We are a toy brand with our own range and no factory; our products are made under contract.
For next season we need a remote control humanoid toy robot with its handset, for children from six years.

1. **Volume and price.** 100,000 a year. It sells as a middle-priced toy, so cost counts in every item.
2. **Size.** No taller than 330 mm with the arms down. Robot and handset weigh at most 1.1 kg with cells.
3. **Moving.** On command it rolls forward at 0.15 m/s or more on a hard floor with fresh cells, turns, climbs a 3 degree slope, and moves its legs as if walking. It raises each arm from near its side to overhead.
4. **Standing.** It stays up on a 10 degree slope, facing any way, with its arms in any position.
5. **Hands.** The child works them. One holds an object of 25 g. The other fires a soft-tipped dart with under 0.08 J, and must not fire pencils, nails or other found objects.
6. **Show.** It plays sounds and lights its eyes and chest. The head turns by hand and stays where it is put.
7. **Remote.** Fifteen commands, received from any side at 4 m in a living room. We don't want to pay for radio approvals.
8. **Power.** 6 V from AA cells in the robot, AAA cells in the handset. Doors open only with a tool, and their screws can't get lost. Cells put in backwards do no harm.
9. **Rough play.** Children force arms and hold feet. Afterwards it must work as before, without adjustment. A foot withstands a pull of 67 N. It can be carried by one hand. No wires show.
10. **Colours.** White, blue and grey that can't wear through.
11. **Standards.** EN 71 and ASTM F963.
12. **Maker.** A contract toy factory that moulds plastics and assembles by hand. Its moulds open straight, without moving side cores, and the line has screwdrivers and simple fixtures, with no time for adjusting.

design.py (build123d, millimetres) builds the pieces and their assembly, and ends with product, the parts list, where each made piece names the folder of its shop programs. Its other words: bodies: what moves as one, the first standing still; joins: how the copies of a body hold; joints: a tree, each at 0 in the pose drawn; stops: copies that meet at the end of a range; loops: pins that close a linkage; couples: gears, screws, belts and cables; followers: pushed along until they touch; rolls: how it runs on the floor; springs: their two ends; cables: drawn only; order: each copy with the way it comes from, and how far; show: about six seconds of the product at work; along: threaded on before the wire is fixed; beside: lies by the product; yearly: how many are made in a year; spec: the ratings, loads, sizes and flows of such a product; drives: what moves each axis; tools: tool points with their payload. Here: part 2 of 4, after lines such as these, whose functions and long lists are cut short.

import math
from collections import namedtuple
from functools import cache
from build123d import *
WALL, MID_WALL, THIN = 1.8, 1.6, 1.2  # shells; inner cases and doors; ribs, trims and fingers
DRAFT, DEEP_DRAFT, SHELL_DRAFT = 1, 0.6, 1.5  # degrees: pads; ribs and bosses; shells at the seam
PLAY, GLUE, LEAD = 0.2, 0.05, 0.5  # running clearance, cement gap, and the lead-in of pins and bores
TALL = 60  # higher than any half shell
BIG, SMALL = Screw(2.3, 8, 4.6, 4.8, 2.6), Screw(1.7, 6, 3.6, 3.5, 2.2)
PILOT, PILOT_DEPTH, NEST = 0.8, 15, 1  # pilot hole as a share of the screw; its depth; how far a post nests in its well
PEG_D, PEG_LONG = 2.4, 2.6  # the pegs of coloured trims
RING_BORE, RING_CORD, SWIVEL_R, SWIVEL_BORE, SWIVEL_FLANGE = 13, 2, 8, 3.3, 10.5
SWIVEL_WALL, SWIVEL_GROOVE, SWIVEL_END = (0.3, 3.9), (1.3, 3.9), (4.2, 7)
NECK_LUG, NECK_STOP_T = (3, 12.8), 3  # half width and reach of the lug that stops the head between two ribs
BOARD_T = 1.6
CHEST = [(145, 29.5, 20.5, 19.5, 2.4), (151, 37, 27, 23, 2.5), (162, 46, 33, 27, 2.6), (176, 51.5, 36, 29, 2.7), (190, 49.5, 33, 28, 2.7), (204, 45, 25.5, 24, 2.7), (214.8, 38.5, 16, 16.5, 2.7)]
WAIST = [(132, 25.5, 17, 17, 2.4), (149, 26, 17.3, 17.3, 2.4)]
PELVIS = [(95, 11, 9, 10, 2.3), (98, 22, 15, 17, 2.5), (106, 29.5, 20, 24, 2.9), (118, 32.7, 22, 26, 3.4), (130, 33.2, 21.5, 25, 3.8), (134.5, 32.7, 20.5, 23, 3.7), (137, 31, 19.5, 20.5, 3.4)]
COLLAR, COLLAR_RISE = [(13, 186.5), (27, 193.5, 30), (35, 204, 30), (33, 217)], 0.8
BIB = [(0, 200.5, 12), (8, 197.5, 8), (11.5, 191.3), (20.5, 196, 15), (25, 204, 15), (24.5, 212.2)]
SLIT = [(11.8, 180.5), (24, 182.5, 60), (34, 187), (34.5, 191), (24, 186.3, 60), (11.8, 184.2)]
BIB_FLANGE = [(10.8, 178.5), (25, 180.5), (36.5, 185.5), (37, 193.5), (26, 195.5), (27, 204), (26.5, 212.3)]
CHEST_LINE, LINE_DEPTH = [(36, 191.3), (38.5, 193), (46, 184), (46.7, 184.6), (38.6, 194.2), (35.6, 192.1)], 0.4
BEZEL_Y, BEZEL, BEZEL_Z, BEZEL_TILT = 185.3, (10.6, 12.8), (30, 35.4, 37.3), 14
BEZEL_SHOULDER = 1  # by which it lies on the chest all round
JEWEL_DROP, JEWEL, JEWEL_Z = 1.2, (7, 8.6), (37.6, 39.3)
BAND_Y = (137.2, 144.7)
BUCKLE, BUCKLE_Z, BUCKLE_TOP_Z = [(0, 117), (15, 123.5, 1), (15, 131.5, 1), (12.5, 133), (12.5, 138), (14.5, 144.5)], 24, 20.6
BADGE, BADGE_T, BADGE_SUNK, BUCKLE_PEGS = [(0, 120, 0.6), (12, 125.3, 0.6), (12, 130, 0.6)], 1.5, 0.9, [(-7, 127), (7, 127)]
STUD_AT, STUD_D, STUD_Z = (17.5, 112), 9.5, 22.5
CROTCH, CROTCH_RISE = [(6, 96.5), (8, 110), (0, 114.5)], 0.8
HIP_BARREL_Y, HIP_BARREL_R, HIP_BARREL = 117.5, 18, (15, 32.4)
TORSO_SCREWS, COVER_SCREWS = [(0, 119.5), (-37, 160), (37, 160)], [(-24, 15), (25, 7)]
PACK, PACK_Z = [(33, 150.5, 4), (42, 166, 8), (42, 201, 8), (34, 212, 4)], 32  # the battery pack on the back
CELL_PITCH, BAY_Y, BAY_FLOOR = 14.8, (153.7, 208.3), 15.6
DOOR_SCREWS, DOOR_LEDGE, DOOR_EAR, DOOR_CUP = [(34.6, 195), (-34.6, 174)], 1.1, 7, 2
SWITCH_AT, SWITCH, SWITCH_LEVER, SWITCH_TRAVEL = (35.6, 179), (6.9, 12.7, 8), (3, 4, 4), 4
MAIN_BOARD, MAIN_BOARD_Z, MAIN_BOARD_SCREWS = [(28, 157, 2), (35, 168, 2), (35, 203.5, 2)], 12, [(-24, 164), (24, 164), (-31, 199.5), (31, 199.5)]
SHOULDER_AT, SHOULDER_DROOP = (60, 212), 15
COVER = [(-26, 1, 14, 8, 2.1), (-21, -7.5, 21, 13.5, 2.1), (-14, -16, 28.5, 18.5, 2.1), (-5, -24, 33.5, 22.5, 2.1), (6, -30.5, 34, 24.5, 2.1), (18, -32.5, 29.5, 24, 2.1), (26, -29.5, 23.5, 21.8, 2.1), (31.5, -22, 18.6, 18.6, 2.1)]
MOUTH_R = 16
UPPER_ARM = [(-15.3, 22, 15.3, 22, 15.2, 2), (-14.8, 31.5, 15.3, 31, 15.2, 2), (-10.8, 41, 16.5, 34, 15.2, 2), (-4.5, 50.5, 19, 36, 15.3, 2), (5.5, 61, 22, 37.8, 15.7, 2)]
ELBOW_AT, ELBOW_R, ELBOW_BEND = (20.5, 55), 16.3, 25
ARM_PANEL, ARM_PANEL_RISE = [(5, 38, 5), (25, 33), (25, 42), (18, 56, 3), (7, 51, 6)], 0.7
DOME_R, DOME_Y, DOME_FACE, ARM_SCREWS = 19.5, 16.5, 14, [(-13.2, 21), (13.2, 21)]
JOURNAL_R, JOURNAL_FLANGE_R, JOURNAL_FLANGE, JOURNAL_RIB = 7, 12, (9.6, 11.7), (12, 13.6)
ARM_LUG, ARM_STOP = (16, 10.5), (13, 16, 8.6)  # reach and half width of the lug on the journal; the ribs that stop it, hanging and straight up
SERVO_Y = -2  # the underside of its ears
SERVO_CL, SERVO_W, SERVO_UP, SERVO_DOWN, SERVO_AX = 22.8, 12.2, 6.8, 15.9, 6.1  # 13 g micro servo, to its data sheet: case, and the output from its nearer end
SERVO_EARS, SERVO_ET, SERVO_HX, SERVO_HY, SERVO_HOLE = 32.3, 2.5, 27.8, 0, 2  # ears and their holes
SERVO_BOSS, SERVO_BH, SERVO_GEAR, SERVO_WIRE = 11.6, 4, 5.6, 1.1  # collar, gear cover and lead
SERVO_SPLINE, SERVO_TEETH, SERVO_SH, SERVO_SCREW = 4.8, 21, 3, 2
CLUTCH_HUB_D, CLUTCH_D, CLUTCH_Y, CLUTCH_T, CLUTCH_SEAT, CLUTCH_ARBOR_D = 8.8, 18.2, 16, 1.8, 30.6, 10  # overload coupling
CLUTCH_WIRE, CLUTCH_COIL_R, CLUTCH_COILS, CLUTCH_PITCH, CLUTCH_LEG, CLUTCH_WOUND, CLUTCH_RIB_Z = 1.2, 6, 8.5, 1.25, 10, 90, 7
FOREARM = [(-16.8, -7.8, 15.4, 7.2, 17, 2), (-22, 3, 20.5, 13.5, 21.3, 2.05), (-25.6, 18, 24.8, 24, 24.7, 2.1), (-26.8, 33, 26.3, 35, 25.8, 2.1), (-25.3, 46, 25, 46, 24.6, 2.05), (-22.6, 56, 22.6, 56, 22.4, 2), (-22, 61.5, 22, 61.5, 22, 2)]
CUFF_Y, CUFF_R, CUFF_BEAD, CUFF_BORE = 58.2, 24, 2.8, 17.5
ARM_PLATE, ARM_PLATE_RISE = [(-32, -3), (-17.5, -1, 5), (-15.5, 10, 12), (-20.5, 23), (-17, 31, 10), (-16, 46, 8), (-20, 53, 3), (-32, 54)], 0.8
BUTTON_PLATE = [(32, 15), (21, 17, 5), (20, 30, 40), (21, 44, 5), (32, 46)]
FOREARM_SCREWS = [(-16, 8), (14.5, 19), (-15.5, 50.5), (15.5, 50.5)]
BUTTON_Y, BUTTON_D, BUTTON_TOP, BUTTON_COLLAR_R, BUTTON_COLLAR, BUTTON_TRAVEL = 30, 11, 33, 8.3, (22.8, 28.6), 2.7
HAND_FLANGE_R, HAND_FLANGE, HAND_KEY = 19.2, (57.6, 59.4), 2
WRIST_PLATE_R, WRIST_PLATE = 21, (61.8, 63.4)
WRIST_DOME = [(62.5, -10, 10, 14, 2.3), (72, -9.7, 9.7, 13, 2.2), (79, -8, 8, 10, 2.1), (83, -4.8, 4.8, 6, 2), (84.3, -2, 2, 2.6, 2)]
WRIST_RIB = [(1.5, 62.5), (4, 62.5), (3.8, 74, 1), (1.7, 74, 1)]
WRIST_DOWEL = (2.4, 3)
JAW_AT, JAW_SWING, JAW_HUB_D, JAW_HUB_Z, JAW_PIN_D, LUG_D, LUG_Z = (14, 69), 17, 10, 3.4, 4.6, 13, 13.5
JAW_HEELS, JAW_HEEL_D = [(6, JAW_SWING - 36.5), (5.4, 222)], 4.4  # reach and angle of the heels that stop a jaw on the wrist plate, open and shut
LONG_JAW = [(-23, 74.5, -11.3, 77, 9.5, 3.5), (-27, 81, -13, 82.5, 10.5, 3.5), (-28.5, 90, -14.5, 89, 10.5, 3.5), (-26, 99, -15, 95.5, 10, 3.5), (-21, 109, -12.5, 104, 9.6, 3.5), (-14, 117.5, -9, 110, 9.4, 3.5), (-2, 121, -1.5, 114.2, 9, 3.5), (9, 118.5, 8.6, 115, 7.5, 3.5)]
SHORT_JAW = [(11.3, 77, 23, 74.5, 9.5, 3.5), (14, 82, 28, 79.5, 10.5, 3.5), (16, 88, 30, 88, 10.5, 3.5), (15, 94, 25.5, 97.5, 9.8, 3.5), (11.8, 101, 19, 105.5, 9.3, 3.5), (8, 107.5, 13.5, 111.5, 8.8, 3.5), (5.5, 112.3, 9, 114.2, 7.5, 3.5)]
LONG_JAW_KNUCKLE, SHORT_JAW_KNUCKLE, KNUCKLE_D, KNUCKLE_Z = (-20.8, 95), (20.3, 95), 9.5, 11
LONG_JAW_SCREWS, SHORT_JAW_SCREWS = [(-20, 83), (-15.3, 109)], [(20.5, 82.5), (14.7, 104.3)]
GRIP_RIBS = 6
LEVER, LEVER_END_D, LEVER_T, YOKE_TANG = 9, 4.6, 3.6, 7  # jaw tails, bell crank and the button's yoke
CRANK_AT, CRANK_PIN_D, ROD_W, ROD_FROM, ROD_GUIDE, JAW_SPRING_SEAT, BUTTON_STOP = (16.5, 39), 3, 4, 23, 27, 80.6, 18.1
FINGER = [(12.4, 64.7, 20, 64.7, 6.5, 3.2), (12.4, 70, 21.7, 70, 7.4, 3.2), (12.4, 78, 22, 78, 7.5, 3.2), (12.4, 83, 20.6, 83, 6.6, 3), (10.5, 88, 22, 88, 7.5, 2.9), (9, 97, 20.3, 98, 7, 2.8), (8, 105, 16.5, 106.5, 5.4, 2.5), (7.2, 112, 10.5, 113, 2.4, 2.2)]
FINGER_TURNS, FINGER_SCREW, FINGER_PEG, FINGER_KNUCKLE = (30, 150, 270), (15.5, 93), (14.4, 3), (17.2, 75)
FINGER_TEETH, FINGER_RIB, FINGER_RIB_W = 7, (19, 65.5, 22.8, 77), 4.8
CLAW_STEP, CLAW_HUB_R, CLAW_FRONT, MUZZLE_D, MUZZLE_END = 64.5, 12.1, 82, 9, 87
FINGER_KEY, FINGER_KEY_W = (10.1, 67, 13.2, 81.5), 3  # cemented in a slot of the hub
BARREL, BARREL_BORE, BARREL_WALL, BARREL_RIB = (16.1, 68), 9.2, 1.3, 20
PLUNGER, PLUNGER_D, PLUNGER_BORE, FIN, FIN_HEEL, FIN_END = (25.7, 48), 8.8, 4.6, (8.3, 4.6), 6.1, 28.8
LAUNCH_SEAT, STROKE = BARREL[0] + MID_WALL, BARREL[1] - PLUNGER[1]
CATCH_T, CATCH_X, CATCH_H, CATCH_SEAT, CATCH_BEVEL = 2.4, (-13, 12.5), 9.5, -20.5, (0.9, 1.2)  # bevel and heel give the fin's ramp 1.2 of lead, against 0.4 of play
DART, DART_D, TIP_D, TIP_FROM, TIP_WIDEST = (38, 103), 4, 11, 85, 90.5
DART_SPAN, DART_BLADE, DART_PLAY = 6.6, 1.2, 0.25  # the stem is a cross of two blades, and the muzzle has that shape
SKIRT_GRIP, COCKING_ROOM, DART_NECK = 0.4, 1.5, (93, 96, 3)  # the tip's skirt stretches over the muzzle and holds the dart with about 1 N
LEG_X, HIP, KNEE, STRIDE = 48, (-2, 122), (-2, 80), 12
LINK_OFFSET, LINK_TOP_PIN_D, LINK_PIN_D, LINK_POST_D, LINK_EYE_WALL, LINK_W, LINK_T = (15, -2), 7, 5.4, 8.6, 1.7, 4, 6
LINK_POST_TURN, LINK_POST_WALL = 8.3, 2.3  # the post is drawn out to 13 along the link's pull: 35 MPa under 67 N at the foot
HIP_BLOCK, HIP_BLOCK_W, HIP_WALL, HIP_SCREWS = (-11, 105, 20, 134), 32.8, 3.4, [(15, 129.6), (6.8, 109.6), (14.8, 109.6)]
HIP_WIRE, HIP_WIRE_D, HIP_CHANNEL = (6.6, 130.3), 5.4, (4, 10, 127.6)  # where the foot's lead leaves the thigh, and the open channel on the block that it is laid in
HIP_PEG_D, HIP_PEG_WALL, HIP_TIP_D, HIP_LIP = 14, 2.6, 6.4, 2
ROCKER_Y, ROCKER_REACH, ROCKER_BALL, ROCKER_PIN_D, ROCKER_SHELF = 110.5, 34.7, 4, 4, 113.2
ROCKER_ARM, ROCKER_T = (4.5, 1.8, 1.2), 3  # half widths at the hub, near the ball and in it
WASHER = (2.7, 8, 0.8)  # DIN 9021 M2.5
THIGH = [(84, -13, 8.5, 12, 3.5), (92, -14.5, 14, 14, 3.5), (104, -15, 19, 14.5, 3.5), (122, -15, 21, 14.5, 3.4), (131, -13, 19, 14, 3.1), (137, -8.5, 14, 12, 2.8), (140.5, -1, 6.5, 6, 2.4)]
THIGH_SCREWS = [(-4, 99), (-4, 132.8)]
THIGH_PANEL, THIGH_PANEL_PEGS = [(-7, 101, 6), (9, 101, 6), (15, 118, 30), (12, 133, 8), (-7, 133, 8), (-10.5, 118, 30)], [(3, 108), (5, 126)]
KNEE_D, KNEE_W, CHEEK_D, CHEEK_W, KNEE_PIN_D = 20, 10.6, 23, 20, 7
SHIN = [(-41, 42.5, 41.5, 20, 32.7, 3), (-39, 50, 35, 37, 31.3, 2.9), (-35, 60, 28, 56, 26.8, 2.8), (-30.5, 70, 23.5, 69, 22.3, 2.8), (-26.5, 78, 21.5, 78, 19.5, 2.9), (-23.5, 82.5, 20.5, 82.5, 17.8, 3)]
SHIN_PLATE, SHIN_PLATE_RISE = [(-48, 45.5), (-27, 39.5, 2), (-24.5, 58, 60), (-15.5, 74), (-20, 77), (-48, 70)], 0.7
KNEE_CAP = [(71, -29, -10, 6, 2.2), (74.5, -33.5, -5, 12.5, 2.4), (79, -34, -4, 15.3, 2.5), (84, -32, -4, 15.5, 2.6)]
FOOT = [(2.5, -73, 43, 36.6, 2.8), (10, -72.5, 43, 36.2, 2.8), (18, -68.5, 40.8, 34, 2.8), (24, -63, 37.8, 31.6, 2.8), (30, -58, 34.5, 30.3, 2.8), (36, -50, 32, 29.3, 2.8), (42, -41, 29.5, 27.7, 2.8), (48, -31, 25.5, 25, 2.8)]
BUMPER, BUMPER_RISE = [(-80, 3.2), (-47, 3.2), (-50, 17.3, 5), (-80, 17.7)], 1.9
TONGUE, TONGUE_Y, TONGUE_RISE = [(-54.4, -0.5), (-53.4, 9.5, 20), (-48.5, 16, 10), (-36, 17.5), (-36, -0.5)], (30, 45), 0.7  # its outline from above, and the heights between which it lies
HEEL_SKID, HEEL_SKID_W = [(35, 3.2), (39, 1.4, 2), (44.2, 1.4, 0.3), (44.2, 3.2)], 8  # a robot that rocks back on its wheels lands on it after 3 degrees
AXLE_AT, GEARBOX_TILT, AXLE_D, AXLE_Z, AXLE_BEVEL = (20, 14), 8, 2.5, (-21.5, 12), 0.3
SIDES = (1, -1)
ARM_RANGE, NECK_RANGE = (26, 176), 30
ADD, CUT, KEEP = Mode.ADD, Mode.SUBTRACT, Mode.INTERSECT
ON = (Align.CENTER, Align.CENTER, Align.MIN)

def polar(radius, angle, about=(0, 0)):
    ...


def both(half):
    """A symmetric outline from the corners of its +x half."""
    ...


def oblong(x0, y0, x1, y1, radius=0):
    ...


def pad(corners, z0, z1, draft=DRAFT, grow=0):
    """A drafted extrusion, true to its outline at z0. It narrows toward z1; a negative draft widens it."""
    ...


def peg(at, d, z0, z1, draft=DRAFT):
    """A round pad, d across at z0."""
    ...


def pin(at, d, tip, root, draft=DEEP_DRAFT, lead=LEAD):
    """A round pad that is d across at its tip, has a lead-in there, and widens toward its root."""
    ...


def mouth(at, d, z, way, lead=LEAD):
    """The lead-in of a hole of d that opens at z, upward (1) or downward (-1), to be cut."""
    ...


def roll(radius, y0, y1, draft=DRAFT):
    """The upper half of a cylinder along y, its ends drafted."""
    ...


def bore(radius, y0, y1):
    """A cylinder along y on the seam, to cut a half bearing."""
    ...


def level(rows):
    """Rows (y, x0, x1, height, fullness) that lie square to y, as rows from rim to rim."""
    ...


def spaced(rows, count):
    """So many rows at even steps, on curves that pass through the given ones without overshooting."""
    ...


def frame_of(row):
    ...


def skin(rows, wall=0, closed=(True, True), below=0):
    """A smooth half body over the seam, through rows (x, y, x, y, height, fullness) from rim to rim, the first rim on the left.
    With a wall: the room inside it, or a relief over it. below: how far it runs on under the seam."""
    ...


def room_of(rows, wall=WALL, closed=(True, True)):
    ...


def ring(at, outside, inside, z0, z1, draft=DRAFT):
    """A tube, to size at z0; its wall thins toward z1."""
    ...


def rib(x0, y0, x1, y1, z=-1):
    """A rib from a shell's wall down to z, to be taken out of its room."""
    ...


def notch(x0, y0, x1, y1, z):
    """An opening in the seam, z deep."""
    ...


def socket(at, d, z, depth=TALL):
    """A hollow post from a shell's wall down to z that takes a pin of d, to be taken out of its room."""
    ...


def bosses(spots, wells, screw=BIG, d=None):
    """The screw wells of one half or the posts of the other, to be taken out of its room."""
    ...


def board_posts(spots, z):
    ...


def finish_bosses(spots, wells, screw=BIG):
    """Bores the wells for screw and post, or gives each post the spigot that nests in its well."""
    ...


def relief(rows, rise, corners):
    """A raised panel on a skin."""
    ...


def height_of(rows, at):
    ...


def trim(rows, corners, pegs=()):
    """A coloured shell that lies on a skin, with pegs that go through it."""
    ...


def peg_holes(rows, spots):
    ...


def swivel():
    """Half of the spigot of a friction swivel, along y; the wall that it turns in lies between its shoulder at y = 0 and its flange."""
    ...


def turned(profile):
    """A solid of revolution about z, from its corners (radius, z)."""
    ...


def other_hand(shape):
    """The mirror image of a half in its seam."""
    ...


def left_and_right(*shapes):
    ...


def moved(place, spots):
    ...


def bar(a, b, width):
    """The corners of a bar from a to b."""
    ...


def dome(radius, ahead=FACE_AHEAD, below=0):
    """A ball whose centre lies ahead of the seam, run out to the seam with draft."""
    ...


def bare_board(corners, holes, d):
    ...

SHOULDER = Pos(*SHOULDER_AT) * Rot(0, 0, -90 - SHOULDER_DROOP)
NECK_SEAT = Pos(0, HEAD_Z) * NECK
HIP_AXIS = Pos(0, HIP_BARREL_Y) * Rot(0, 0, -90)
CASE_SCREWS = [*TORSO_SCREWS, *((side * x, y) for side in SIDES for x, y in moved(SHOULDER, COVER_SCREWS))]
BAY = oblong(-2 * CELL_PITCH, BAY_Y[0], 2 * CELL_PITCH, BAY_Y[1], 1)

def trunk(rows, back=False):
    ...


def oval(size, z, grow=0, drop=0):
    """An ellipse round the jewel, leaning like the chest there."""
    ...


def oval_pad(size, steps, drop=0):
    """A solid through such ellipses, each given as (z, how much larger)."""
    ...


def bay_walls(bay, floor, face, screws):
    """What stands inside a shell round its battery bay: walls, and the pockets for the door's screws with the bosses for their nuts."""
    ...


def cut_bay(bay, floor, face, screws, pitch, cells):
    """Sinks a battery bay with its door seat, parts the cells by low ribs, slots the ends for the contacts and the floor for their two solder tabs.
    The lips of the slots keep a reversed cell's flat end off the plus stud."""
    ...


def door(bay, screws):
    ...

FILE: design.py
def torso_half(back):
    chest, waist, pelvis, cover = trunk(CHEST, back), trunk(WAIST, back), trunk(PELVIS, back), level(COVER)
    servo_way = notch(-SERVO_AX - PLAY, -20, SERVO_CL - SERVO_AX + PLAY, 8, SERVO_W / 2 + PLAY)
    cradle = [rib(-36, y, 33, y + THIN) - servo_way for y in (SERVO_Y - THIN - 0.15, SERVO_Y + SERVO_ET + 0.15)]
    bulkhead = rib(-36, JOURNAL_RIB[0], 36, JOURNAL_RIB[1]) - bore(JOURNAL_R + PLAY, 8, 18)
    switch = oblong(SWITCH_AT[0] - SWITCH[0] / 2, SWITCH_AT[1] - SWITCH[1] / 2, SWITCH_AT[0] + SWITCH[0] / 2, SWITCH_AT[1] + SWITCH[1] / 2)
    with BuildPart() as room:
        add([room_of(chest), skin(waist, WALL, (False, False), 0.6), skin(pelvis, WALL, below=0.7)])
        add(left_and_right(SHOULDER * skin(cover, WALL, below=0.8), HIP_AXIS * roll(HIP_BARREL_R - WALL, HIP_BARREL[0] - WALL, HIP_BARREL[1] - WALL)))
        if back:
            add(pad(both(PACK), 1, PACK_Z - WALL, 2, -WALL))
            stop = (Rot(0, 0, -NECK_RANGE) * Pos(*NECK_LUG)).position.X + 0.08
            add([*bay_walls(BAY, BAY_FLOOR, PACK_Z, DOOR_SCREWS), *left_and_right(NECK_SEAT * rib(stop, 0, stop + NECK_STOP_T, SWIVEL_END[1] + 2, SWIVEL_R))], mode=CUT)
            arm_stops = left_and_right(rib(ARM_STOP[0], ARM_STOP[2], ARM_STOP[1], JOURNAL_RIB[0] + 0.5, ARM_LUG[1]))
            add(left_and_right(*(SHOULDER * wall for wall in arm_stops)), mode=CUT)
            add(pad(switch, PACK_Z - WALL - 3, TALL, 0, 2.5) - pad(switch, PACK_Z - WALL, 0, -DRAFT, GLUE), mode=CUT)
        else:
            add(board_posts(MAIN_BOARD_SCREWS, MAIN_BOARD_Z + BOARD_T), mode=CUT)
        add(left_and_right(*(SHOULDER * wall for wall in (*cradle, bulkhead))), mode=CUT)
        add(bosses(CASE_SCREWS, wells=back), mode=CUT)
    with BuildPart() as torso:
        add([skin(chest), skin(waist), skin(pelvis)])
        if back:
            add(pad(both(PACK), 1, PACK_Z, 2))
        else:
            collar = relief(chest, COLLAR_RISE, both(COLLAR)) - oval_pad(BEZEL, [(BEZEL_Z[0] - 2, GLUE), (BEZEL_Z[2] + 3, GLUE + 0.15)])
            add([collar, relief(pelvis, CROTCH_RISE, both(CROTCH)), *left_and_right(peg(STUD_AT, STUD_D, 12, STUD_Z, 3))])
        add(left_and_right(SHOULDER * skin(cover), HIP_AXIS * roll(HIP_BARREL_R, *HIP_BARREL)))
        add(NECK_SEAT * roll(SWIVEL_FLANGE + 1, *SWIVEL_WALL))
        add(room.part, mode=CUT)
        hip_way = notch(18, HIP_BLOCK[1] - 0.1, 40, HIP_BLOCK[3] + 0.1, abs(HIP_BLOCK[2 if back else 0]))
        add([NECK_SEAT * bore(SWIVEL_R + 0.15, -1, 6), NECK_SEAT * roll(SWIVEL_FLANGE + 0.4, SWIVEL_WALL[1], 8), *left_and_right(SHOULDER * bore(MOUTH_R, 27, 36), hip_way)], mode=CUT)
        finish_bosses(CASE_SCREWS, wells=back)
        if back:
            cut_bay(BAY, BAY_FLOOR, PACK_Z, DOOR_SCREWS, CELL_PITCH, 4)
            with Locations((*SWITCH_AT, PACK_Z)):
                Box(SWITCH_LEVER[0] + 1, SWITCH_LEVER[1] + SWITCH_TRAVEL + 1, 2 * WALL + 1, mode=CUT)
        else:
            add([pad(both(BIB), 10, TALL, -DEEP_DRAFT), *left_and_right(pad(SLIT, 22, TALL, -DEEP_DRAFT)), oval_pad(BEZEL, [(BEZEL_Z[0] - 2, GLUE - BEZEL_SHOULDER), (BEZEL_Z[2] + 3, GLUE + 0.2 - BEZEL_SHOULDER)])], mode=CUT)
            add(left_and_right(pad(CHEST_LINE, 15, 35, -DEEP_DRAFT) - skin(chest, LINE_DEPTH), peg(STUD_AT, STUD_D - 4, STUD_Z - 1.2, TALL, -3)), mode=CUT)
            add(peg_holes(pelvis, BUCKLE_PEGS), mode=CUT)
    return torso.part


def make_torso_front():
    return torso_half(back=False)


def make_torso_back():
    return other_hand(torso_half(back=True))


def make_bib():
    """The blue bib and the two slits, on one flange that is cemented inside the chest."""
    chest = trunk(CHEST)
    with BuildPart() as bib:
        add(skin(chest, WALL + GLUE) & pad(both(BIB_FLANGE), SWIVEL_FLANGE + 0.7, TALL, DEEP_DRAFT, -GLUE))
        add(skin(chest, 0.1) & pad(both(BIB), SWIVEL_FLANGE + 0.7, TALL, DEEP_DRAFT, -2 * GLUE))
        add(left_and_right(skin(chest, 0.1) & pad(SLIT, 22, TALL, DEEP_DRAFT, -GLUE)))
        add(skin(chest, WALL + THIN, below=0.5), mode=CUT)
        add(oval_pad(BEZEL, [(BEZEL_Z[0] - 6, PLAY), (BEZEL_Z[2] + 3, PLAY + 0.2)]), mode=CUT)
    return bib.part


def make_bezel():
    """Its shoulder lies on the chest, and its spigot is cemented in the hole."""
    back, side, top = BEZEL_Z
    with BuildPart() as bezel:
        add(oval_pad(BEZEL, [(back, 0), (side, -0.1), (top - 0.6, -0.7), (top, -1.8)]))
        add(skin(trunk(CHEST), -GLUE), mode=CUT)
        add(oval_pad(BEZEL, [(back, -BEZEL_SHOULDER), (side, 0.09 - BEZEL_SHOULDER)]))
        add(oval_pad(JEWEL, [(back - 1, GLUE), (top + 1, GLUE + 0.12)], JEWEL_DROP), mode=CUT)
    return bezel.part


def make_jewel():
    back, (side, top) = BEZEL_Z[0] - GLUE, JEWEL_Z
    with BuildPart() as jewel:
        add(oval_pad(JEWEL, [(back - THIN, 1.25), (back, 1.2)], JEWEL_DROP))
        add(oval_pad(JEWEL, [(back - 0.5, 0), (side - 0.5, -0.12)], JEWEL_DROP))
        add(Solid.make_loft([oval(JEWEL, z, grow, JEWEL_DROP) for z, grow in ((side - 0.5, -0.12), (side + 0.6, -1.5), (top - 0.3, -3.8), (top, -6))]))
        add(oval_pad(JEWEL, [(back - 2, -THIN), (side - 1.2, -THIN - 0.2), (top - 1.7, -4.5)], JEWEL_DROP), mode=CUT)
    return jewel.part


def make_waist_band():
    return trim(trunk(WAIST), oblong(-40, BAND_Y[0], 40, BAND_Y[1]))


def make_buckle():
    knee = BUCKLE[3][1]
    slope = math.degrees(math.atan2(BUCKLE_Z - BUCKLE_TOP_Z, BUCKLE[-1][1] - knee))
    with BuildPart() as buckle:
        add(pad(both(BUCKLE), 15, BUCKLE_Z))
        with Locations(Pos(0, knee, BUCKLE_Z) * Rot(-slope, 0, 0)):
            Box(TALL, TALL, 20, align=ON, mode=CUT)
        add([skin(trunk(PELVIS), -GLUE), skin(trunk(WAIST), -THIN - 2 * GLUE), pad(both(BADGE), BUCKLE_Z - BADGE_SUNK, BUCKLE_Z + 1, 0, GLUE)], mode=CUT)
        add([peg(at, PEG_D, height_of(trunk(PELVIS), at) + THIN / 2, height_of(trunk(PELVIS), at) - PEG_LONG, 0) for at in BUCKLE_PEGS])
    return buckle.part


def make_badge():
    with BuildPart() as badge:
        add(pad(both(BADGE), 0, BADGE_T, 5))
    return badge.part


def make_battery_door():
    return door(BAY, DOOR_SCREWS)


def make_main_board():
    return bare_board(both(MAIN_BOARD), MAIN_BOARD_SCREWS, BIG.d + PLAY)


# ---------------------------------------------------------------- upper arms
ELBOW = Pos(*ELBOW_AT) * Rot(0, 0, SHOULDER_DROOP - 90)
ALONG_Y = Rot(-90, 0, 0)  # lays a piece that is drawn along z along the y of its place
SPLINE_Y = SERVO_Y + SERVO_UP + SERVO_BH
CLUTCH_SPAN = CLUTCH_COIL_R + CLUTCH_WIRE / 2  # from the axis to the outside of a leg
CLUTCH_LEGS = [(side * CLUTCH_COIL_R, CLUTCH_Y + CLUTCH_T + CLUTCH_WIRE / 2 + PLAY + k * CLUTCH_COILS * CLUTCH_PITCH) for k, side in enumerate(SIDES)]  # across and along the axis


def upper_arm_half(wells):
    rows = [*UPPER_ARM, (*(v for at in moved(ELBOW, [(-ELBOW_R, 0), (ELBOW_R, 0)]) for v in at), ELBOW_R, 2)]
    ball = lambda wall, z: Pos(0, DOME_Y) * dome(DOME_R - wall, 0, -z) & pad(oblong(-30, DOME_FACE + wall, 30, 50), z, TALL, DEEP_DRAFT)
    with BuildPart() as room:
        add([ball(WALL, -0.7), room_of(rows)])
        if not wells:  # a rib behind each leg of the coupling's spring
            add([rib(CLUTCH_SPAN, DOME_FACE, CLUTCH_SPAN + MID_WALL, CLUTCH_LEGS[0][1] + 3, CLUTCH_RIB_Z), rib(-CLUTCH_SPAN - MID_WALL, CLUTCH_LEGS[1][1] - 3, -CLUTCH_SPAN, CLUTCH_SEAT + 1, CLUTCH_RIB_Z)], mode=CUT)
        add([rib(-20, CLUTCH_SEAT + 0.05, 20, CLUTCH_SEAT + MID_WALL) - bore(CLUTCH_ARBOR_D / 2, CLUTCH_SEAT - 1, CLUTCH_SEAT + 3), *bosses(ARM_SCREWS, wells)], mode=CUT)
    with BuildPart() as arm:
        add([skin(rows), relief(rows, ARM_PANEL_RISE, ARM_PANEL)])
        add(ball(0, 0))
        add(room.part, mode=CUT)
        add([roll(JOURNAL_R, JOURNAL_FLANGE[0] + 1, DOME_FACE + 1), roll(JOURNAL_FLANGE_R, *JOURNAL_FLANGE), pad(oblong(0, JOURNAL_FLANGE[0], ARM_LUG[0], JOURNAL_FLANGE[1]), 0, ARM_LUG[1]), ELBOW * swivel()])
        add([bore(CLUTCH_HUB_D / 2 + PLAY, 5, CLUTCH_Y + 1), ELBOW * bore(SWIVEL_BORE, -3, 8)], mode=CUT)
        finish_bosses(ARM_SCREWS, wells)
    return arm.part


def make_upper_arm_shell():
    return upper_arm_half(wells=False)


def make_upper_arm_lid():
    return other_hand(upper_arm_half(wells=True))


def spline():
    """The socket for the servo's 21-tooth output: a ridge in each of its gaps."""
    return [polar(SERVO_SPLINE / 2 + (0.3 if k % 2 else -0.2), 180 * k / SERVO_TEETH) for k in range(2 * SERVO_TEETH)]


def make_clutch_driver():
    """Sits on the servo's spline, with the spring on its arbor. The spring's legs press on the two edges of its window and on the arm's two ribs:
    a forced arm takes one leg along while the window keeps the other."""
    face, end, axis = CLUTCH_Y + CLUTCH_T, CLUTCH_SEAT + MID_WALL, (0, 0)
    with BuildPart() as driver:
        add(ring(axis, CLUTCH_D, 2 * CLUTCH_SPAN + 0.6, CLUTCH_Y, CLUTCH_SEAT - 0.3, DEEP_DRAFT))
        add(pad(oblong(-CLUTCH_SPAN, -CLUTCH_D, CLUTCH_SPAN, 0), face, end, 0), mode=CUT)
        add([peg(axis, CLUTCH_HUB_D, CLUTCH_Y + 0.5, SPLINE_Y + 0.5), peg(axis, 2 * CLUTCH_SPAN + 2, CLUTCH_Y, face, 0), pin(axis, CLUTCH_ARBOR_D - PLAY, end, CLUTCH_Y)])
        add([pad(spline(), SPLINE_Y, SPLINE_Y + SERVO_SH, 0), peg(axis, SERVO_SPLINE - 1.4, SPLINE_Y, CLUTCH_Y), peg(axis, CLUTCH_ARBOR_D - 2 * MID_WALL, end + 0.1, face)], mode=CUT)
    return driver.part


def make_clutch_spring():
    """Its coils are drawn as a ring."""
    with BuildPart() as spring:
        add(ring((0, 0), 2 * CLUTCH_SPAN, 2 * (CLUTCH_SPAN - CLUTCH_WIRE), CLUTCH_LEGS[0][1] - CLUTCH_WIRE / 2, CLUTCH_LEGS[1][1] + CLUTCH_WIRE / 2, 0))
        with BuildSketch(Plane.XZ), Locations(*CLUTCH_LEGS):
            Circle(CLUTCH_WIRE / 2 - 0.01)
        extrude(amount=CLUTCH_LEG)
    return spring.part


# ---------------------------------------------------------------- forearms
TWIST = Rot(0, 0, ELBOW_BEND) * Pos(0, -SWIVEL_WALL[0])  # the elbow's axis as the forearm sees it
BUTTON = Pos(0, BUTTON_Y) * Rot(0, 0, -90)
CRANK_PAD, CRANK_TOE = polar(LEVER, JAW_SWING / 2 - 90, CRANK_AT), polar(LEVER, JAW_SWING / 2 + 180, CRANK_AT)
JAW_TAIL = polar(LEVER, JAW_SWING / 2 + 180, JAW_AT)
ROD_TRAVEL = 2 * (JAW_AT[1] - JAW_TAIL[1])
BUTTON_FLOOR = BUTTON_TOP - MID_WALL
LIP = LEVER_END_D / 2 + 0.1 + WALL  # from the middle of a notch in the rod to the back of its lip
CATCH_Y = FIN_END + 0.05
BARREL_R = BARREL_BORE / 2 + BARREL_WALL + 0.5


def pincer_ribs():
    way = notch(-ROD_W / 2 - 0.15, 0, ROD_W / 2 + 0.15, TALL, LEVER_T / 2 + 0.15)
    front = CRANK_TOE[1] + LIP + ROD_TRAVEL + 0.6
    rear = rib(-30, ROD_GUIDE, BUTTON_STOP, ROD_GUIDE + THIN) - way - notch(7, 0, 20, TALL, LEVER_T / 2 + PLAY)  # its end takes the finger's force off the button's flange
    return [rear, rib(-9, front, 9, front + THIN) - way, socket(CRANK_AT, CRANK_PIN_D, LEVER_T / 2 + PLAY)]


def launcher_ribs():
    guides = [rib(-15, y, 12, y + THIN, BARREL_R + 0.1) for y in (CATCH_Y - THIN - 0.15, CATCH_Y + CATCH_T + 0.15)]
    bearing = rib(14.5, CATCH_Y - 3, 14.5 + THIN, CATCH_Y + CATCH_T + 3) - notch(10, CATCH_Y - 0.15, 20, CATCH_Y + CATCH_T + 0.15, ROD_W / 2 + 0.15)
    ledge = rib(-30, HAND_FLANGE[0] - 2 * PLAY - THIN, 30, HAND_FLANGE[0] - 2 * PLAY) - bore(CUFF_BORE - 1, 0, TALL + 2)  # takes a knock on the claw
    return [ledge, rib(-30, BARREL[0] - MID_WALL, 8, BARREL[0] - 0.1), rib(-30, BARREL_RIB + 1.5, 9, BARREL_RIB + 1.5 + THIN) - bore(BARREL_R - 0.3, 0, TALL), *guides, bearing, rib(CATCH_SEAT - THIN, BUTTON_Y - 4, CATCH_SEAT - 0.05, BUTTON_Y + 4)]


@cache
def forearm_body():
    with BuildPart() as body:
        add([skin(FOREARM), relief(FOREARM, ARM_PLATE_RISE, ARM_PLATE), relief(FOREARM, ARM_PLATE_RISE, BUTTON_PLATE)])
        add(Solid.make_torus(CUFF_R - CUFF_BEAD, CUFF_BEAD, Plane((0, CUFF_Y, 0), x_dir=(0, 0, -1), z_dir=(0, 1, 0))))
        split(bisect_by=Plane.XY)
    return body.part


def forearm_half(ribs, wells):
    with BuildPart() as room:
        add([room_of(FOREARM), roll(HAND_FLANGE_R + PLAY, HAND_FLANGE[0] - 1, HAND_FLANGE[1] + 0.25, DEEP_DRAFT)])
        add([TWIST * pad(oblong(-12.5, -2, 12.5, SWIVEL_WALL[1]), -1, TALL, -DEEP_DRAFT), rib(-HAND_KEY / 2 + 0.15, HAND_FLANGE[0] - 1, HAND_KEY / 2 - 0.15, TALL + 2, CUFF_BORE)], mode=CUT)
        add([*ribs, *bosses(FOREARM_SCREWS, wells), BUTTON * pad(oblong(-BUTTON_COLLAR_R, BUTTON_COLLAR[0], BUTTON_COLLAR_R, 30), -1, TALL, -DEEP_DRAFT)], mode=CUT)
    with BuildPart() as forearm:
        add([forearm_body(), BUTTON * roll(BUTTON_COLLAR_R, BUTTON_COLLAR[0] + 0.5, BUTTON_COLLAR[1])])
        add(room.part, mode=CUT)
        add([TWIST * bore(SWIVEL_R + 0.15, -1, 6), BUTTON * bore(BUTTON_D / 2 + PLAY, 20, 35), BUTTON * roll(BUTTON_D / 2 + 1.2, 20, BUTTON_COLLAR[0], 0), bore(CUFF_BORE, HAND_FLANGE[1] - 0.5, TALL + 3)], mode=CUT)
        finish_bosses(FOREARM_SCREWS, wells)
    return forearm.part


def make_right_forearm_shell():
    return other_hand(forearm_half(pincer_ribs(), wells=False))


def make_right_forearm_lid():
    return forearm_half(pincer_ribs(), wells=True)


def make_left_forearm_shell():
    return forearm_half(launcher_ribs(), wells=False)


def make_left_forearm_lid():
    return other_hand(forearm_half(launcher_ribs(), wells=True))


def make_button():
    r, seat, top = BUTTON_D / 2, BUTTON_COLLAR[0] - 0.1, BUTTON_TOP
    with BuildPart() as button:
        add(turned([(0, top), (r - 0.7, top), (r - 0.15, top - 0.6), (r, seat), (r + 1, seat), (r + 1, seat - THIN), (r - THIN, seat - THIN), (r - THIN - 0.15, BUTTON_FLOOR), (0, BUTTON_FLOOR)]))
    return button.part


# ---------------------------------------------------------------- pincer
def make_wrist_half():
    """Two of them, face to face: each one's dowel is pressed into the other's jaw pivot, and the cuff closes round both."""
    rows, lug_foot = level(WRIST_DOME), JAW_HUB_Z + PLAY
    with BuildPart() as room:
        add(room_of(rows, MID_WALL))
        add(rib(-8, JAW_SPRING_SEAT + 0.05, 8, 90), mode=CUT)
    with BuildPart() as wrist:
        add([roll(HAND_FLANGE_R, *HAND_FLANGE), roll(CUFF_BORE - PLAY, HAND_FLANGE[0] + 1, WRIST_PLATE[0] + 0.8), roll(WRIST_PLATE_R, *WRIST_PLATE)])
        add([skin(rows), *left_and_right(relief(rows, 1, WRIST_RIB))])
        add(left_and_right(peg(JAW_AT, LUG_D, lug_foot, LUG_Z) + peg(JAW_AT, LUG_D - 4.5, LUG_Z - 1, LUG_Z + 1.2, 10)))
        add([room.part, roll(CUFF_BORE - PLAY - MID_WALL, HAND_FLANGE[0] - 2, WRIST_PLATE[0]), notch(-7, 55, 7, WRIST_PLATE[1] + 2, LEVER_T / 2 + PLAY)], mode=CUT)
        add(left_and_right(notch(5, WRIST_PLATE[1] - 0.2, 22, JAW_AT[1] + 6, lug_foot), peg(JAW_AT, LUG_D - 2 * MID_WALL, 0, LUG_Z - MID_WALL)), mode=CUT)
        webs = [pad(bar(polar(LUG_D / 2 - 1, turn, JAW_AT), polar(LUG_D / 2 - 1, turn + 180, JAW_AT), THIN), lug_foot, LUG_Z - 1, -DEEP_DRAFT) for turn in (45, 135)]
        add(left_and_right(pin(JAW_AT, JAW_PIN_D, 0, LUG_Z - 1, lead=0.3) + webs))
        add(pin(JAW_AT, WRIST_DOWEL[0] + 0.06, -WRIST_DOWEL[1], 0, 0, 0.4))
        add(peg((-JAW_AT[0], JAW_AT[1]), WRIST_DOWEL[0], -1, WRIST_DOWEL[1] + 0.3, 0), mode=CUT)
        add([*left_and_right(peg(JAW_AT, 4, LUG_Z + 0.4, TALL, -10)), pad(oblong(-HAND_KEY / 2, 50, HAND_KEY / 2, HAND_FLANGE[1] + 0.1), CUFF_BORE - PLAY / 2, TALL, -DRAFT)], mode=CUT)
    return wrist.part


def jaw_half(rows, side, knuckle, screws, wells):
    pivot, tail, root = (side * JAW_AT[0], JAW_AT[1]), (side * JAW_TAIL[0], JAW_TAIL[1]), frame_of(spaced(rows, 20)[1])[0]
    grip = [row[2:4] if side < 0 else row[:2] for row in spaced(rows, 20)[9:9 + GRIP_RIBS]]
    heels = [polar(reach, 90 + side * (turn - 90), pivot) for reach, turn in JAW_HEELS]
    with BuildPart() as room:
        add(room_of(rows, THIN))
        add([*bosses(screws[:1], wells, SMALL), *bosses(screws[1:], wells, SMALL, 8)], mode=CUT)
    with BuildPart() as jaw:
        add([skin(rows), peg(knuckle, KNUCKLE_D, 0, KNUCKLE_Z) + peg(knuckle, KNUCKLE_D / 2, 1, KNUCKLE_Z + 0.8), *(peg(at, 1.6, 0, 6, 2) for at in grip)])
        add([peg(pivot, JAW_HUB_D, 0, JAW_HUB_Z), pad(bar(pivot, (root.real, root.imag), JAW_HUB_D - 2), 0, JAW_HUB_Z), pad(bar(pivot, tail, 3), 0, LEVER_T / 2, 0), peg(tail, LEVER_END_D, 0, LEVER_T / 2, 0)])
        add([peg(at, JAW_HEEL_D, 0, JAW_HUB_Z) for at in heels])
        add([room.part, peg(pivot, JAW_PIN_D + PLAY + 0.1, -1, 5, -DRAFT)], mode=CUT)
        finish_bosses(screws, wells, SMALL)
    return jaw.part


def make_long_jaw_shell():
    return other_hand(jaw_half(LONG_JAW, -1, LONG_JAW_KNUCKLE, LONG_JAW_SCREWS, wells=False))


def make_long_jaw_lid():
    return jaw_half(LONG_JAW, -1, LONG_JAW_KNUCKLE, LONG_JAW_SCREWS, wells=True)


def make_short_jaw_shell():
    return other_hand(jaw_half(SHORT_JAW, 1, SHORT_JAW_KNUCKLE, SHORT_JAW_SCREWS, wells=False))


def make_short_jaw_lid():
    return jaw_half(SHORT_JAW, 1, SHORT_JAW_KNUCKLE, SHORT_JAW_SCREWS, wells=True)

def make_pincer_rod():
    gap = LEVER_END_D + PLAY
    with BuildPart() as rod:
        with BuildSketch():
            Polygon(*[p[:2] for p in oblong(-ROD_W / 2, ROD_FROM, ROD_W / 2, JAW_TAIL[1])], align=None)
            with Locations((0, JAW_TAIL[1])):  # the head, and the stub for the spring
                Rectangle(2 * JAW_TAIL[0] + 2.4, 2 * LIP)
                Rectangle(JAW_SPRING.outer - 2 * JAW_SPRING.wire - 2, LIP + 3, align=(Align.CENTER, Align.MIN))
            with Locations((0, CRANK_TOE[1])):
                Rectangle(CRANK_TOE[0] + 1.2, 2 * LIP, align=(Align.MIN, Align.CENTER))
            with Locations(CRANK_TOE, JAW_TAIL, (-JAW_TAIL[0], JAW_TAIL[1])):
                Rectangle(gap + 0.6, gap, mode=CUT)
        extrude(amount=LEVER_T / 2, both=True)
    return rod.part


def make_button_yoke():
    """Its tang is cemented in the button; its notch takes the end of the bell crank."""
    (x, y), gap = CRANK_PAD, LEVER_END_D + PLAY
    with BuildPart() as yoke:
        add([pad(oblong(x - LIP, y - LIP - 0.3, x + LIP - 0.6, y + 1.5), 0, LEVER_T / 2), pad(oblong(x + gap / 2 + 0.1, BUTTON_Y - YOKE_TANG / 2, BUTTON_FLOOR, BUTTON_Y + YOKE_TANG / 2), 0, LEVER_T / 2)])
        add(pad(oblong(x - gap / 2, y - gap / 2 - 0.3, x + gap / 2, y + gap), 0, LEVER_T, -DRAFT), mode=CUT)
        mirror(about=Plane.XY)
    return yoke.part


def make_bell_crank():
    with BuildPart() as crank:
        with BuildSketch():
            for end in (CRANK_PAD, CRANK_TOE):
                Polygon(*bar(CRANK_AT, end, 3), align=None)
            with Locations(CRANK_PAD, CRANK_TOE):
                Circle(LEVER_END_D / 2)
            with Locations(CRANK_AT):
                Circle(CRANK_PIN_D / 2 + 1)
        extrude(amount=LEVER_T / 2, both=True)
        add([peg(CRANK_AT, CRANK_PIN_D, 0, side * (LEVER_T / 2 + 3)) for side in SIDES])
    return crank.part


# ---------------------------------------------------------------- claw and launcher: the round pieces are drawn along z
def make_claw_base():
    (y0, y1), neck, socket_r = HAND_FLANGE, CUFF_BORE - PLAY, BARREL_R + GLUE
    hub, front = CLAW_HUB_R - MID_WALL, CLAW_FRONT - MID_WALL
    with BuildPart() as base:
        add(turned([(neck - MID_WALL, y0), (HAND_FLANGE_R, y0), (HAND_FLANGE_R, y1), (neck, y1), (neck - 0.1, CLAW_STEP), (CLAW_HUB_R, CLAW_STEP), (CLAW_HUB_R - 0.3, CLAW_FRONT - 2), (CLAW_HUB_R - 2.3, CLAW_FRONT), (MUZZLE_D / 2, CLAW_FRONT), (MUZZLE_D / 2 - 0.05, MUZZLE_END - 0.5), (MUZZLE_D / 2 - 0.4, MUZZLE_END),
                    (0, MUZZLE_END), (0, front), (socket_r - 1.1, front), (socket_r - 0.9, BARREL[1]), (socket_r, BARREL[1]), (socket_r + 0.04, CLAW_STEP), (socket_r + THIN, CLAW_STEP), (socket_r + THIN + 0.2, front), (hub - 1.3, front), (hub - 0.3, front - 1.2),
                    (hub, CLAW_STEP - MID_WALL), (neck - MID_WALL - 0.1, CLAW_STEP - MID_WALL)]))
        stop = pad(oblong(PLUNGER_BORE / 2, -THIN / 2, socket_r - 0.5, THIN / 2), BARREL[1], front + 0.5, -DEEP_DRAFT)  # four ribs end the plunger's stroke
        add([Rot(0, 0, turn) * stop for turn in range(45, 360, 90)])
        long, wide = (DART_SPAN + DART_PLAY) / 2, (DART_BLADE + DART_PLAY) / 2
        add([Rot(0, 0, turn) * pad(oblong(-long, -wide, long, wide), front - 0.1, MUZZLE_END + 1, -DEEP_DRAFT) for turn in (0, 90)], mode=CUT)
        add(mouth((0, 0), 2 * wide + 1, MUZZLE_END, 1, 0.8), mode=CUT)
        with Locations((0, 0, y0)), PolarLocations(neck + PLAY / 2, 2, 90):
            Box(4, HAND_KEY, 2 * (y1 - y0) + 1, align=(Align.MIN, Align.CENTER, Align.CENTER), mode=CUT)
        add([peg(polar(FINGER_PEG[0] - 0.2, turn), FINGER_PEG[1] + 2 * GLUE, CLAW_STEP - MID_WALL - 0.01, CLAW_STEP + 1, 0) for turn in FINGER_TURNS], mode=CUT)
        key_way = pad(oblong(FINGER_KEY[0], -FINGER_KEY_W / 2, FINGER_KEY[2], FINGER_KEY_W / 2), FINGER_KEY[1] - 2 * GLUE, CLAW_FRONT + 1, -DEEP_DRAFT, GLUE)
        add([Rot(0, 0, turn) * key_way for turn in FINGER_TURNS], mode=CUT)
    return base.part


def finger_half(wells):
    with BuildPart() as room:
        add(room_of(FINGER, THIN))
        add(bosses([FINGER_SCREW], wells, SMALL, 5.6 if wells else None), mode=CUT)
    with BuildPart() as finger:
        add([skin(FINGER), peg(FINGER_KNUCKLE, 6.5, 0, FINGER[2][4] + 0.7), Pos(FINGER_PEG[0] - 0.2, 0) * roll(FINGER_PEG[1] / 2, CLAW_STEP - MID_WALL, CLAW_STEP + 0.8)])
        add([pad(oblong(*FINGER_KEY), 0, FINGER_KEY_W / 2), pad(oblong(*FINGER_RIB, 1.5), 0, FINGER_RIB_W / 2)])
        add([peg(row[:2], 1.5, 0, 0.45 * row[4], 2) for row in spaced(FINGER, 21)[12:12 + FINGER_TEETH]])
        add(room.part, mode=CUT)
        finish_bosses([FINGER_SCREW], wells, SMALL)
    return finger.part


def make_finger_shell():
    return finger_half(wells=False)


def make_finger_lid():
    return other_hand(finger_half(wells=True))


def make_barrel():
    """Its breech is shut and seats the spring. Spring and plunger drop in from the front, where the slot for the fin is open, and the claw base keeps them in."""
    (y0, y1), r = BARREL, BARREL_BORE / 2
    with BuildPart() as barrel:
        add(turned([(0, y0), (r + BARREL_WALL, y0), (BARREL_R, y1), (r + 0.5, y1), (r, LAUNCH_SEAT), (0, LAUNCH_SEAT)]))
        add(pad(oblong(-10, -FIN[1] / 2 - PLAY, -2, FIN[1] / 2 + PLAY), PLUNGER[0] - COCKING_ROOM, y1 + 1, -DEEP_DRAFT), mode=CUT)
    return barrel.part


def make_plunger():
    """The ramp behind its fin then moves the catch aside."""
    (y0, y1), r = PLUNGER, PLUNGER_D / 2
    with BuildPart() as plunger:
        add([peg((0, 0), PLUNGER_D, FIN_END, y0, 0), peg((0, 0), PLUNGER_D, FIN_END, y1, DEEP_DRAFT)])
        with BuildSketch(Plane.XZ):
            Polygon((-r + 1, y0), (-FIN_HEEL, y0), (-FIN[0], FIN_END - 0.5), (-FIN[0], FIN_END), (-r + 1, FIN_END), align=None)
        extrude(amount=FIN[1] / 2, both=True)
        add([peg((0, 0), PLUNGER_BORE, y1, y0 - 1, -DEEP_DRAFT), mouth((0, 0), PLUNGER_BORE, y1, 1, 0.3)], mode=CUT)
    return plunger.part


def make_catch():
    """A frame round the barrel. Its far bar stands before the plunger's fin until the button pushes it away."""
    gap = BARREL_R + 0.1
    with BuildPart() as catch:
        with BuildSketch(Plane.XY.offset(CATCH_Y)):
            Polygon(*[p[:2] for p in oblong(CATCH_X[0], -CATCH_H, CATCH_X[1], CATCH_H)], align=None)
            Polygon(*[p[:2] for p in oblong(0, -ROD_W / 2, BUTTON_FLOOR, ROD_W / 2)], align=None)
            Polygon(*[p[:2] for p in oblong(CATCH_X[0] - 3, -1.1, 0, 1.1)], align=None)
            Polygon(*[p[:2] for p in oblong(-gap, -gap, gap + BUTTON_TRAVEL - 0.3, gap)], align=None, mode=CUT)
        extrude(amount=CATCH_T)
        with BuildSketch(Plane.XZ):  # the bevel that meets the fin's ramp
            Polygon((-gap, CATCH_Y + CATCH_T - CATCH_BEVEL[1]), (-gap, CATCH_Y + CATCH_T), (-gap - CATCH_BEVEL[0], CATCH_Y + CATCH_T), align=None)
        extrude(amount=gap, both=True, mode=CUT)
    return catch.part


def make_dart_stem():
    """Two crossed blades, whose narrow tail enters the plunger up to their shoulders; a round head with a neck keys the soft tip."""
    (y0, y1, d), tail, head = DART_NECK, PLUNGER_BORE / 2 - 0.15, MUZZLE_END + COCKING_ROOM + 1
    blade = both([(DART_BLADE, DART[0]), (tail, DART[0] + 3), (tail, PLUNGER[1]), (DART_SPAN / 2, PLUNGER[1]), (DART_SPAN / 2, head + 0.5)])
    with BuildPart() as stem:
        add(bore(DART_D / 2, head, DART[1] - 3))
        chamfer(stem.edges().filter_by(GeomType.CIRCLE).sort_by(Axis.Y)[-1], 0.4)
        add(bore(DART_D, y0, y1) - bore(d / 2, y0, y1), mode=CUT)
        add([Rot(0, turn, 0) * pad(blade, -DART_BLADE / 2, DART_BLADE / 2, 0) for turn in (0, 90)])
    return stem.part


def dart_head():
    """The tip and the end of the stem in it, as they stand in the mould."""
    r, end, skirt, floor = TIP_D / 2, DART[1], (MUZZLE_D - SKIRT_GRIP) / 2, MUZZLE_END + COCKING_ROOM
    with BuildPart() as head:
        with BuildSketch(Plane.XZ):
            with BuildLine():
                Polyline((1.2, end), (0, end), (0, floor), (skirt - 0.08, floor), (skirt, TIP_FROM), (r - 0.1, TIP_FROM), (r, TIP_WIDEST), (r - 0.3, end - 6))
                ThreePointArc((r - 0.3, end - 6), (r - 1.6, end - 2.2), (1.2, end))
            make_face()
        revolve(axis=Axis.Z)
    return head.part


def make_dart_tip():
    with BuildPart() as tip:
        add(dart_head())
        add(ALONG_Y.inverse() * make_dart_stem(), mode=CUT)
    return tip.part


# ---------------------------------------------------------------- hips and thighs
LINK_TOP, LINK_FOOT = ((at[0] + LINK_OFFSET[0], at[1] + LINK_OFFSET[1]) for at in (HIP, KNEE))
THIGH_W = max(row[3] for row in THIGH)
GEARBOX = Pos(*AXLE_AT) * Rot(0, 0, -GEARBOX_TILT)


def link_pad(turn, steps):
    """A solid on the arc that the link's pin runs through in the thigh, turn degrees each way, from its widths (z, width)."""
    reach, way = math.hypot(*LINK_OFFSET), math.degrees(math.atan2(LINK_OFFSET[1], LINK_OFFSET[0]))
    with BuildPart() as arc:
        for z, width in steps:
            with BuildSketch(Plane.XY.offset(z)):
                SlotArc(Edge.make_three_point_arc(*((*polar(reach, way + step, HIP), 0) for step in (-turn, 0, turn))), width)
        loft(ruled=True)
    return arc.part


def hip_half(wells):
    """Half of the hip block, from the robot's middle outward, with the pegs of thigh and link. Shelf, channel and screw bosses back their roots."""
    (x0, y0, x1, y1), (near, far, floor) = HIP_BLOCK, HIP_CHANNEL
    block = [(x0, y0, 5), (x1, y0, 5), (x1, y1, 5), (far, y1, 2.2), (far, floor, 1.5), (near, floor, 1.5), (near, y1, 2.2), (x0, y1, 5)]
    upright, inside, shoulder, link, core_w = Pos(HIP[0], 0), HIP_BLOCK_W - HIP_WALL, LEG_X - HIP_LIP - PLAY, LEG_X - LINK_T / 2 - PLAY, LINK_POST_D - 2 * LINK_POST_WALL
    with BuildPart() as room:
        add(pad(block, -0.5, inside, DEEP_DRAFT, -MID_WALL))
        add([pad(oblong(x0, ROCKER_SHELF, HIP_SCREWS[1][0], ROCKER_SHELF + MID_WALL), -1, TALL, -DEEP_DRAFT), *bosses(HIP_SCREWS, wells, d=BIG.head + 2 * MID_WALL + 0.4)], mode=CUT)
    with BuildPart() as hip:
        add(pad(block, 0, HIP_BLOCK_W, DEEP_DRAFT))
        add([pin(HIP, HIP_PEG_D, shoulder, HIP_BLOCK_W - 1, lead=0.8), mouth(HIP, HIP_PEG_D + 0.3, HIP_BLOCK_W, -1), pin(HIP, HIP_TIP_D, LEG_X + PLAY, shoulder - 1)])  # each peg has a blend at its root
        add(link_pad(LINK_POST_TURN, [(HIP_BLOCK_W - PLAY, LINK_POST_D + 1.2), (HIP_BLOCK_W + 0.4, LINK_POST_D), (link - 0.4, LINK_POST_D - 0.25), (link, LINK_POST_D - 1)]))
        add(pin(LINK_TOP, LINK_TOP_PIN_D - 0.1, LEG_X + LINK_T / 2 + 1.5, link - 1, lead=1))
        add(room.part, mode=CUT)
        through = Pos(0, TORSO_SCREWS[0][1]) * Rot(0, 0, -90)  # the torso's lowest screw boss runs through the block
        add([upright * bore(ROCKER_PIN_D / 2 + 0.1, y0 - 1, ROCKER_SHELF + 3), through * bore(BIG.post / 2 + 0.25, x0 - 1, 0), through * bore(BIG.head / 2 + THIN + 0.35, 1, x1 + 1)], mode=CUT)
        add(pad(oblong(HIP[0] - 4.6, ROCKER_Y - 2.3, HIP[0] + 4.6, ROCKER_Y + 2.3, 1), inside - 0.1, TALL, -DRAFT), mode=CUT)
        core = peg(HIP, HIP_PEG_D - 2 * HIP_PEG_WALL, inside - 0.1, shoulder - 2, DEEP_DRAFT) - peg(HIP, BIG.post, LEG_X - BIG.length - 2.5, TALL, -DEEP_DRAFT)
        add([core, peg(HIP, PILOT * BIG.d, LEG_X + PLAY + 0.1, LEG_X - BIG.length - 1, DEEP_DRAFT)], mode=CUT)
        add([link_pad(LINK_POST_TURN, [(inside - 0.1, core_w), (link - 2, core_w - 0.3)]), peg(LINK_TOP, core_w - 1, link - 3, LEG_X + LINK_T / 2, DEEP_DRAFT)], mode=CUT)
        if not wells:
            add([peg(at, BIG.head - 0.4, PILOT_DEPTH + 0.6, TALL, -DEEP_DRAFT) for at in HIP_SCREWS], mode=CUT)
        finish_bosses(HIP_SCREWS, wells)
    return hip.part


def make_left_hip_half():
    return hip_half(wells=False)


def make_right_hip_half():
    return other_hand(hip_half(wells=True))


def make_rocker():
    """Turns upright in the hip block; a ball in each thigh sends one leg back as the other goes forward."""
    floor, shelf, (hub, end, neck) = HIP_BLOCK[1] - ROCKER_Y, ROCKER_SHELF - ROCKER_Y, ROCKER_ARM
    with BuildPart() as rocker:
        with BuildSketch():
            Polygon(*both([(0, -hub), (ROCKER_REACH - 5, -end), (ROCKER_REACH - 1, -neck), (ROCKER_REACH, -neck + 0.1), (ROCKER_REACH, neck - 0.1), (ROCKER_REACH - 1, neck), (ROCKER_REACH - 5, end), (0, hub)]), align=None)
        extrude(amount=ROCKER_T / 2, both=True)
        with Locations((ROCKER_REACH, 0), (-ROCKER_REACH, 0)):
            Sphere(ROCKER_BALL / 2, rotation=(0, 0, 90))
        add([peg((0, 0), ROCKER_PIN_D + 1.6, 0, floor + MID_WALL + PLAY), peg((0, 0), ROCKER_PIN_D + 1.6, 0, shelf - PLAY), peg((0, 0), ROCKER_PIN_D, floor + 3, floor, 0), peg((0, 0), ROCKER_PIN_D, 0, shelf + MID_WALL, 0)])
        add(peg((0, 0), 1.8, floor - 1, shelf + 3, DEEP_DRAFT), mode=CUT)
    return rocker.part


@cache
def thigh_half(inner):
    rows, clear = level(THIGH), CHEEK_D + 1.2
    with BuildPart() as room:
        add(room_of(rows))
        add(peg(KNEE, clear + 2 * WALL, KNEE_W - WALL, TALL, -DRAFT), mode=CUT)
        add(peg(KNEE, KNEE_D - 2 * WALL, -0.7, KNEE_W - WALL))
        add([*bosses(THIGH_SCREWS, wells=inner), *([peg(HIP, HIP_PEG_D + 2 * WALL, -1, TALL, -DEEP_DRAFT)] * inner)], mode=CUT)
    with BuildPart() as thigh:
        add(skin(rows))
        add(peg(KNEE, clear, KNEE_W, TALL, -DRAFT), mode=CUT)
        add(peg(KNEE, KNEE_D, 0, KNEE_W))
        add(room.part, mode=CUT)
        link_way = notch(LINK_FOOT[0] - LINK_W / 2 - 2.5, KNEE[1] + 3, 25, KNEE[1] + 22, LINK_T / 2 + 0.4)
        add([link_way, notch(KNEE[0] - 3.5, KNEE[1] - KNEE_D, KNEE[0] + 3.5, KNEE[1] - 5, 3), peg(KNEE, KNEE_PIN_D + PLAY, KNEE_W - WALL - 1, TALL, 0), mouth(KNEE, KNEE_PIN_D + PLAY, KNEE_W, 1, 0.3)], mode=CUT)
        finish_bosses(THIGH_SCREWS, wells=inner)
        if inner:  # the ends of the slot for the link's post are the leg's stops; the foot's plug passes this slot, and its lead is hooked into the notch beside it
            add(link_pad(LINK_POST_TURN + STRIDE - 1, [(z, LINK_POST_D + 0.55) for z in (THIGH_W - 6, THIGH_W + 2)]), mode=CUT)
            add([peg(HIP_WIRE, HIP_WIRE_D, 8, TALL, -DRAFT), pad(bar(HIP_WIRE, (LINK_TOP[0], LINK_TOP[1] + 4), 3), 8, TALL, -DRAFT)], mode=CUT)
            ball = ROCKER_BALL / 2 + 0.1
            ball_way = oblong(HIP[0] - ball, ROCKER_Y - ball - 1, HIP[0] + ball, ROCKER_Y + ball + 0.3, 1)
            add([peg(HIP, HIP_TIP_D + 2 * PLAY, -1, TALL, -DEEP_DRAFT), peg(HIP, HIP_PEG_D + PLAY, HIP_LIP, TALL, -DEEP_DRAFT), mouth(HIP, HIP_PEG_D + 0.45, THIGH_W, 1, 0.7)], mode=CUT)
            add([pad(ball_way, 10, TALL, -DRAFT), pad(ball_way, THIGH_W - 0.7, THIGH_W + 1, -40)], mode=CUT)
        else:
            add([*peg_holes(rows, THIGH_PANEL_PEGS), peg(HIP, WASHER[1] + 0.6, 8, TALL, -DRAFT)], mode=CUT)  # the hip's washer goes in before the panel
    return thigh.part


def make_left_thigh_shell():
    return thigh_half(inner=False)


def make_left_thigh_lid():
    return other_hand(thigh_half(inner=True))


def make_right_thigh_shell():
    return other_hand(thigh_half(inner=False))


def make_right_thigh_lid():
    return thigh_half(inner=True)


@cache
def make_left_thigh_panel():
    with BuildPart() as panel:
        add(trim(level(THIGH), THIGH_PANEL, THIGH_PANEL_PEGS))
        add(peg(HIP, BIG.head, 8, TALL, -DRAFT), mode=CUT)  # the hip's screw comes out through it to change a leg
    return panel.part


def make_right_thigh_panel():
    return other_hand(make_left_thigh_panel())


def make_leg_link():
    """In the shut thigh its top eye lies between the hip's sleeve and the rear wall, within the lead-in of its pin."""
    eyes = ((LINK_TOP, LINK_TOP_PIN_D + PLAY), (LINK_FOOT, LINK_PIN_D + PLAY))
    with BuildPart() as link:
        with BuildSketch():
            Polygon(*bar(LINK_TOP, LINK_FOOT, LINK_W), align=None)
            for at, d in eyes:
                with Locations(at):
                    Circle(d / 2 + LINK_EYE_WALL)
                    Circle(d / 2, mode=CUT)
        extrude(amount=LINK_T / 2, both=True, taper=DRAFT)
        add([mouth(at, d, side * LINK_T / 2, side) for at, d in eyes for side in SIDES], mode=CUT)
    return link.part


# ---------------------------------------------------------------- lower legs: shin and foot are one pair of shells
@cache
def lower_leg_body():
    foot = level(FOOT)
    with BuildPart() as body:
        tongue = skin(foot, -TONGUE_RISE) & Plane.XZ.location * pad(TONGUE, *(-y for y in TONGUE_Y), 0)
        add([skin(foot), relief(foot, BUMPER_RISE, BUMPER), tongue, pad(HEEL_SKID, 0, HEEL_SKID_W)])
        add(skin(SHIN) + relief(SHIN, SHIN_PLATE_RISE, SHIN_PLATE))
        add(skin(level(KNEE_CAP)))
        add(Pos(*KNEE) * turned([(0, KNEE_W + 0.4), (CHEEK_D / 2, KNEE_W + 0.4), (CHEEK_D / 2 - 0.2, CHEEK_W - 2), (CHEEK_D / 2 - 2.5, CHEEK_W), (0, CHEEK_W)]))
    return body.part


def link_boss():
    return peg(LINK_FOOT, LINK_POST_D - PLAY, LINK_T / 2 + PLAY, TALL, -DEEP_DRAFT)
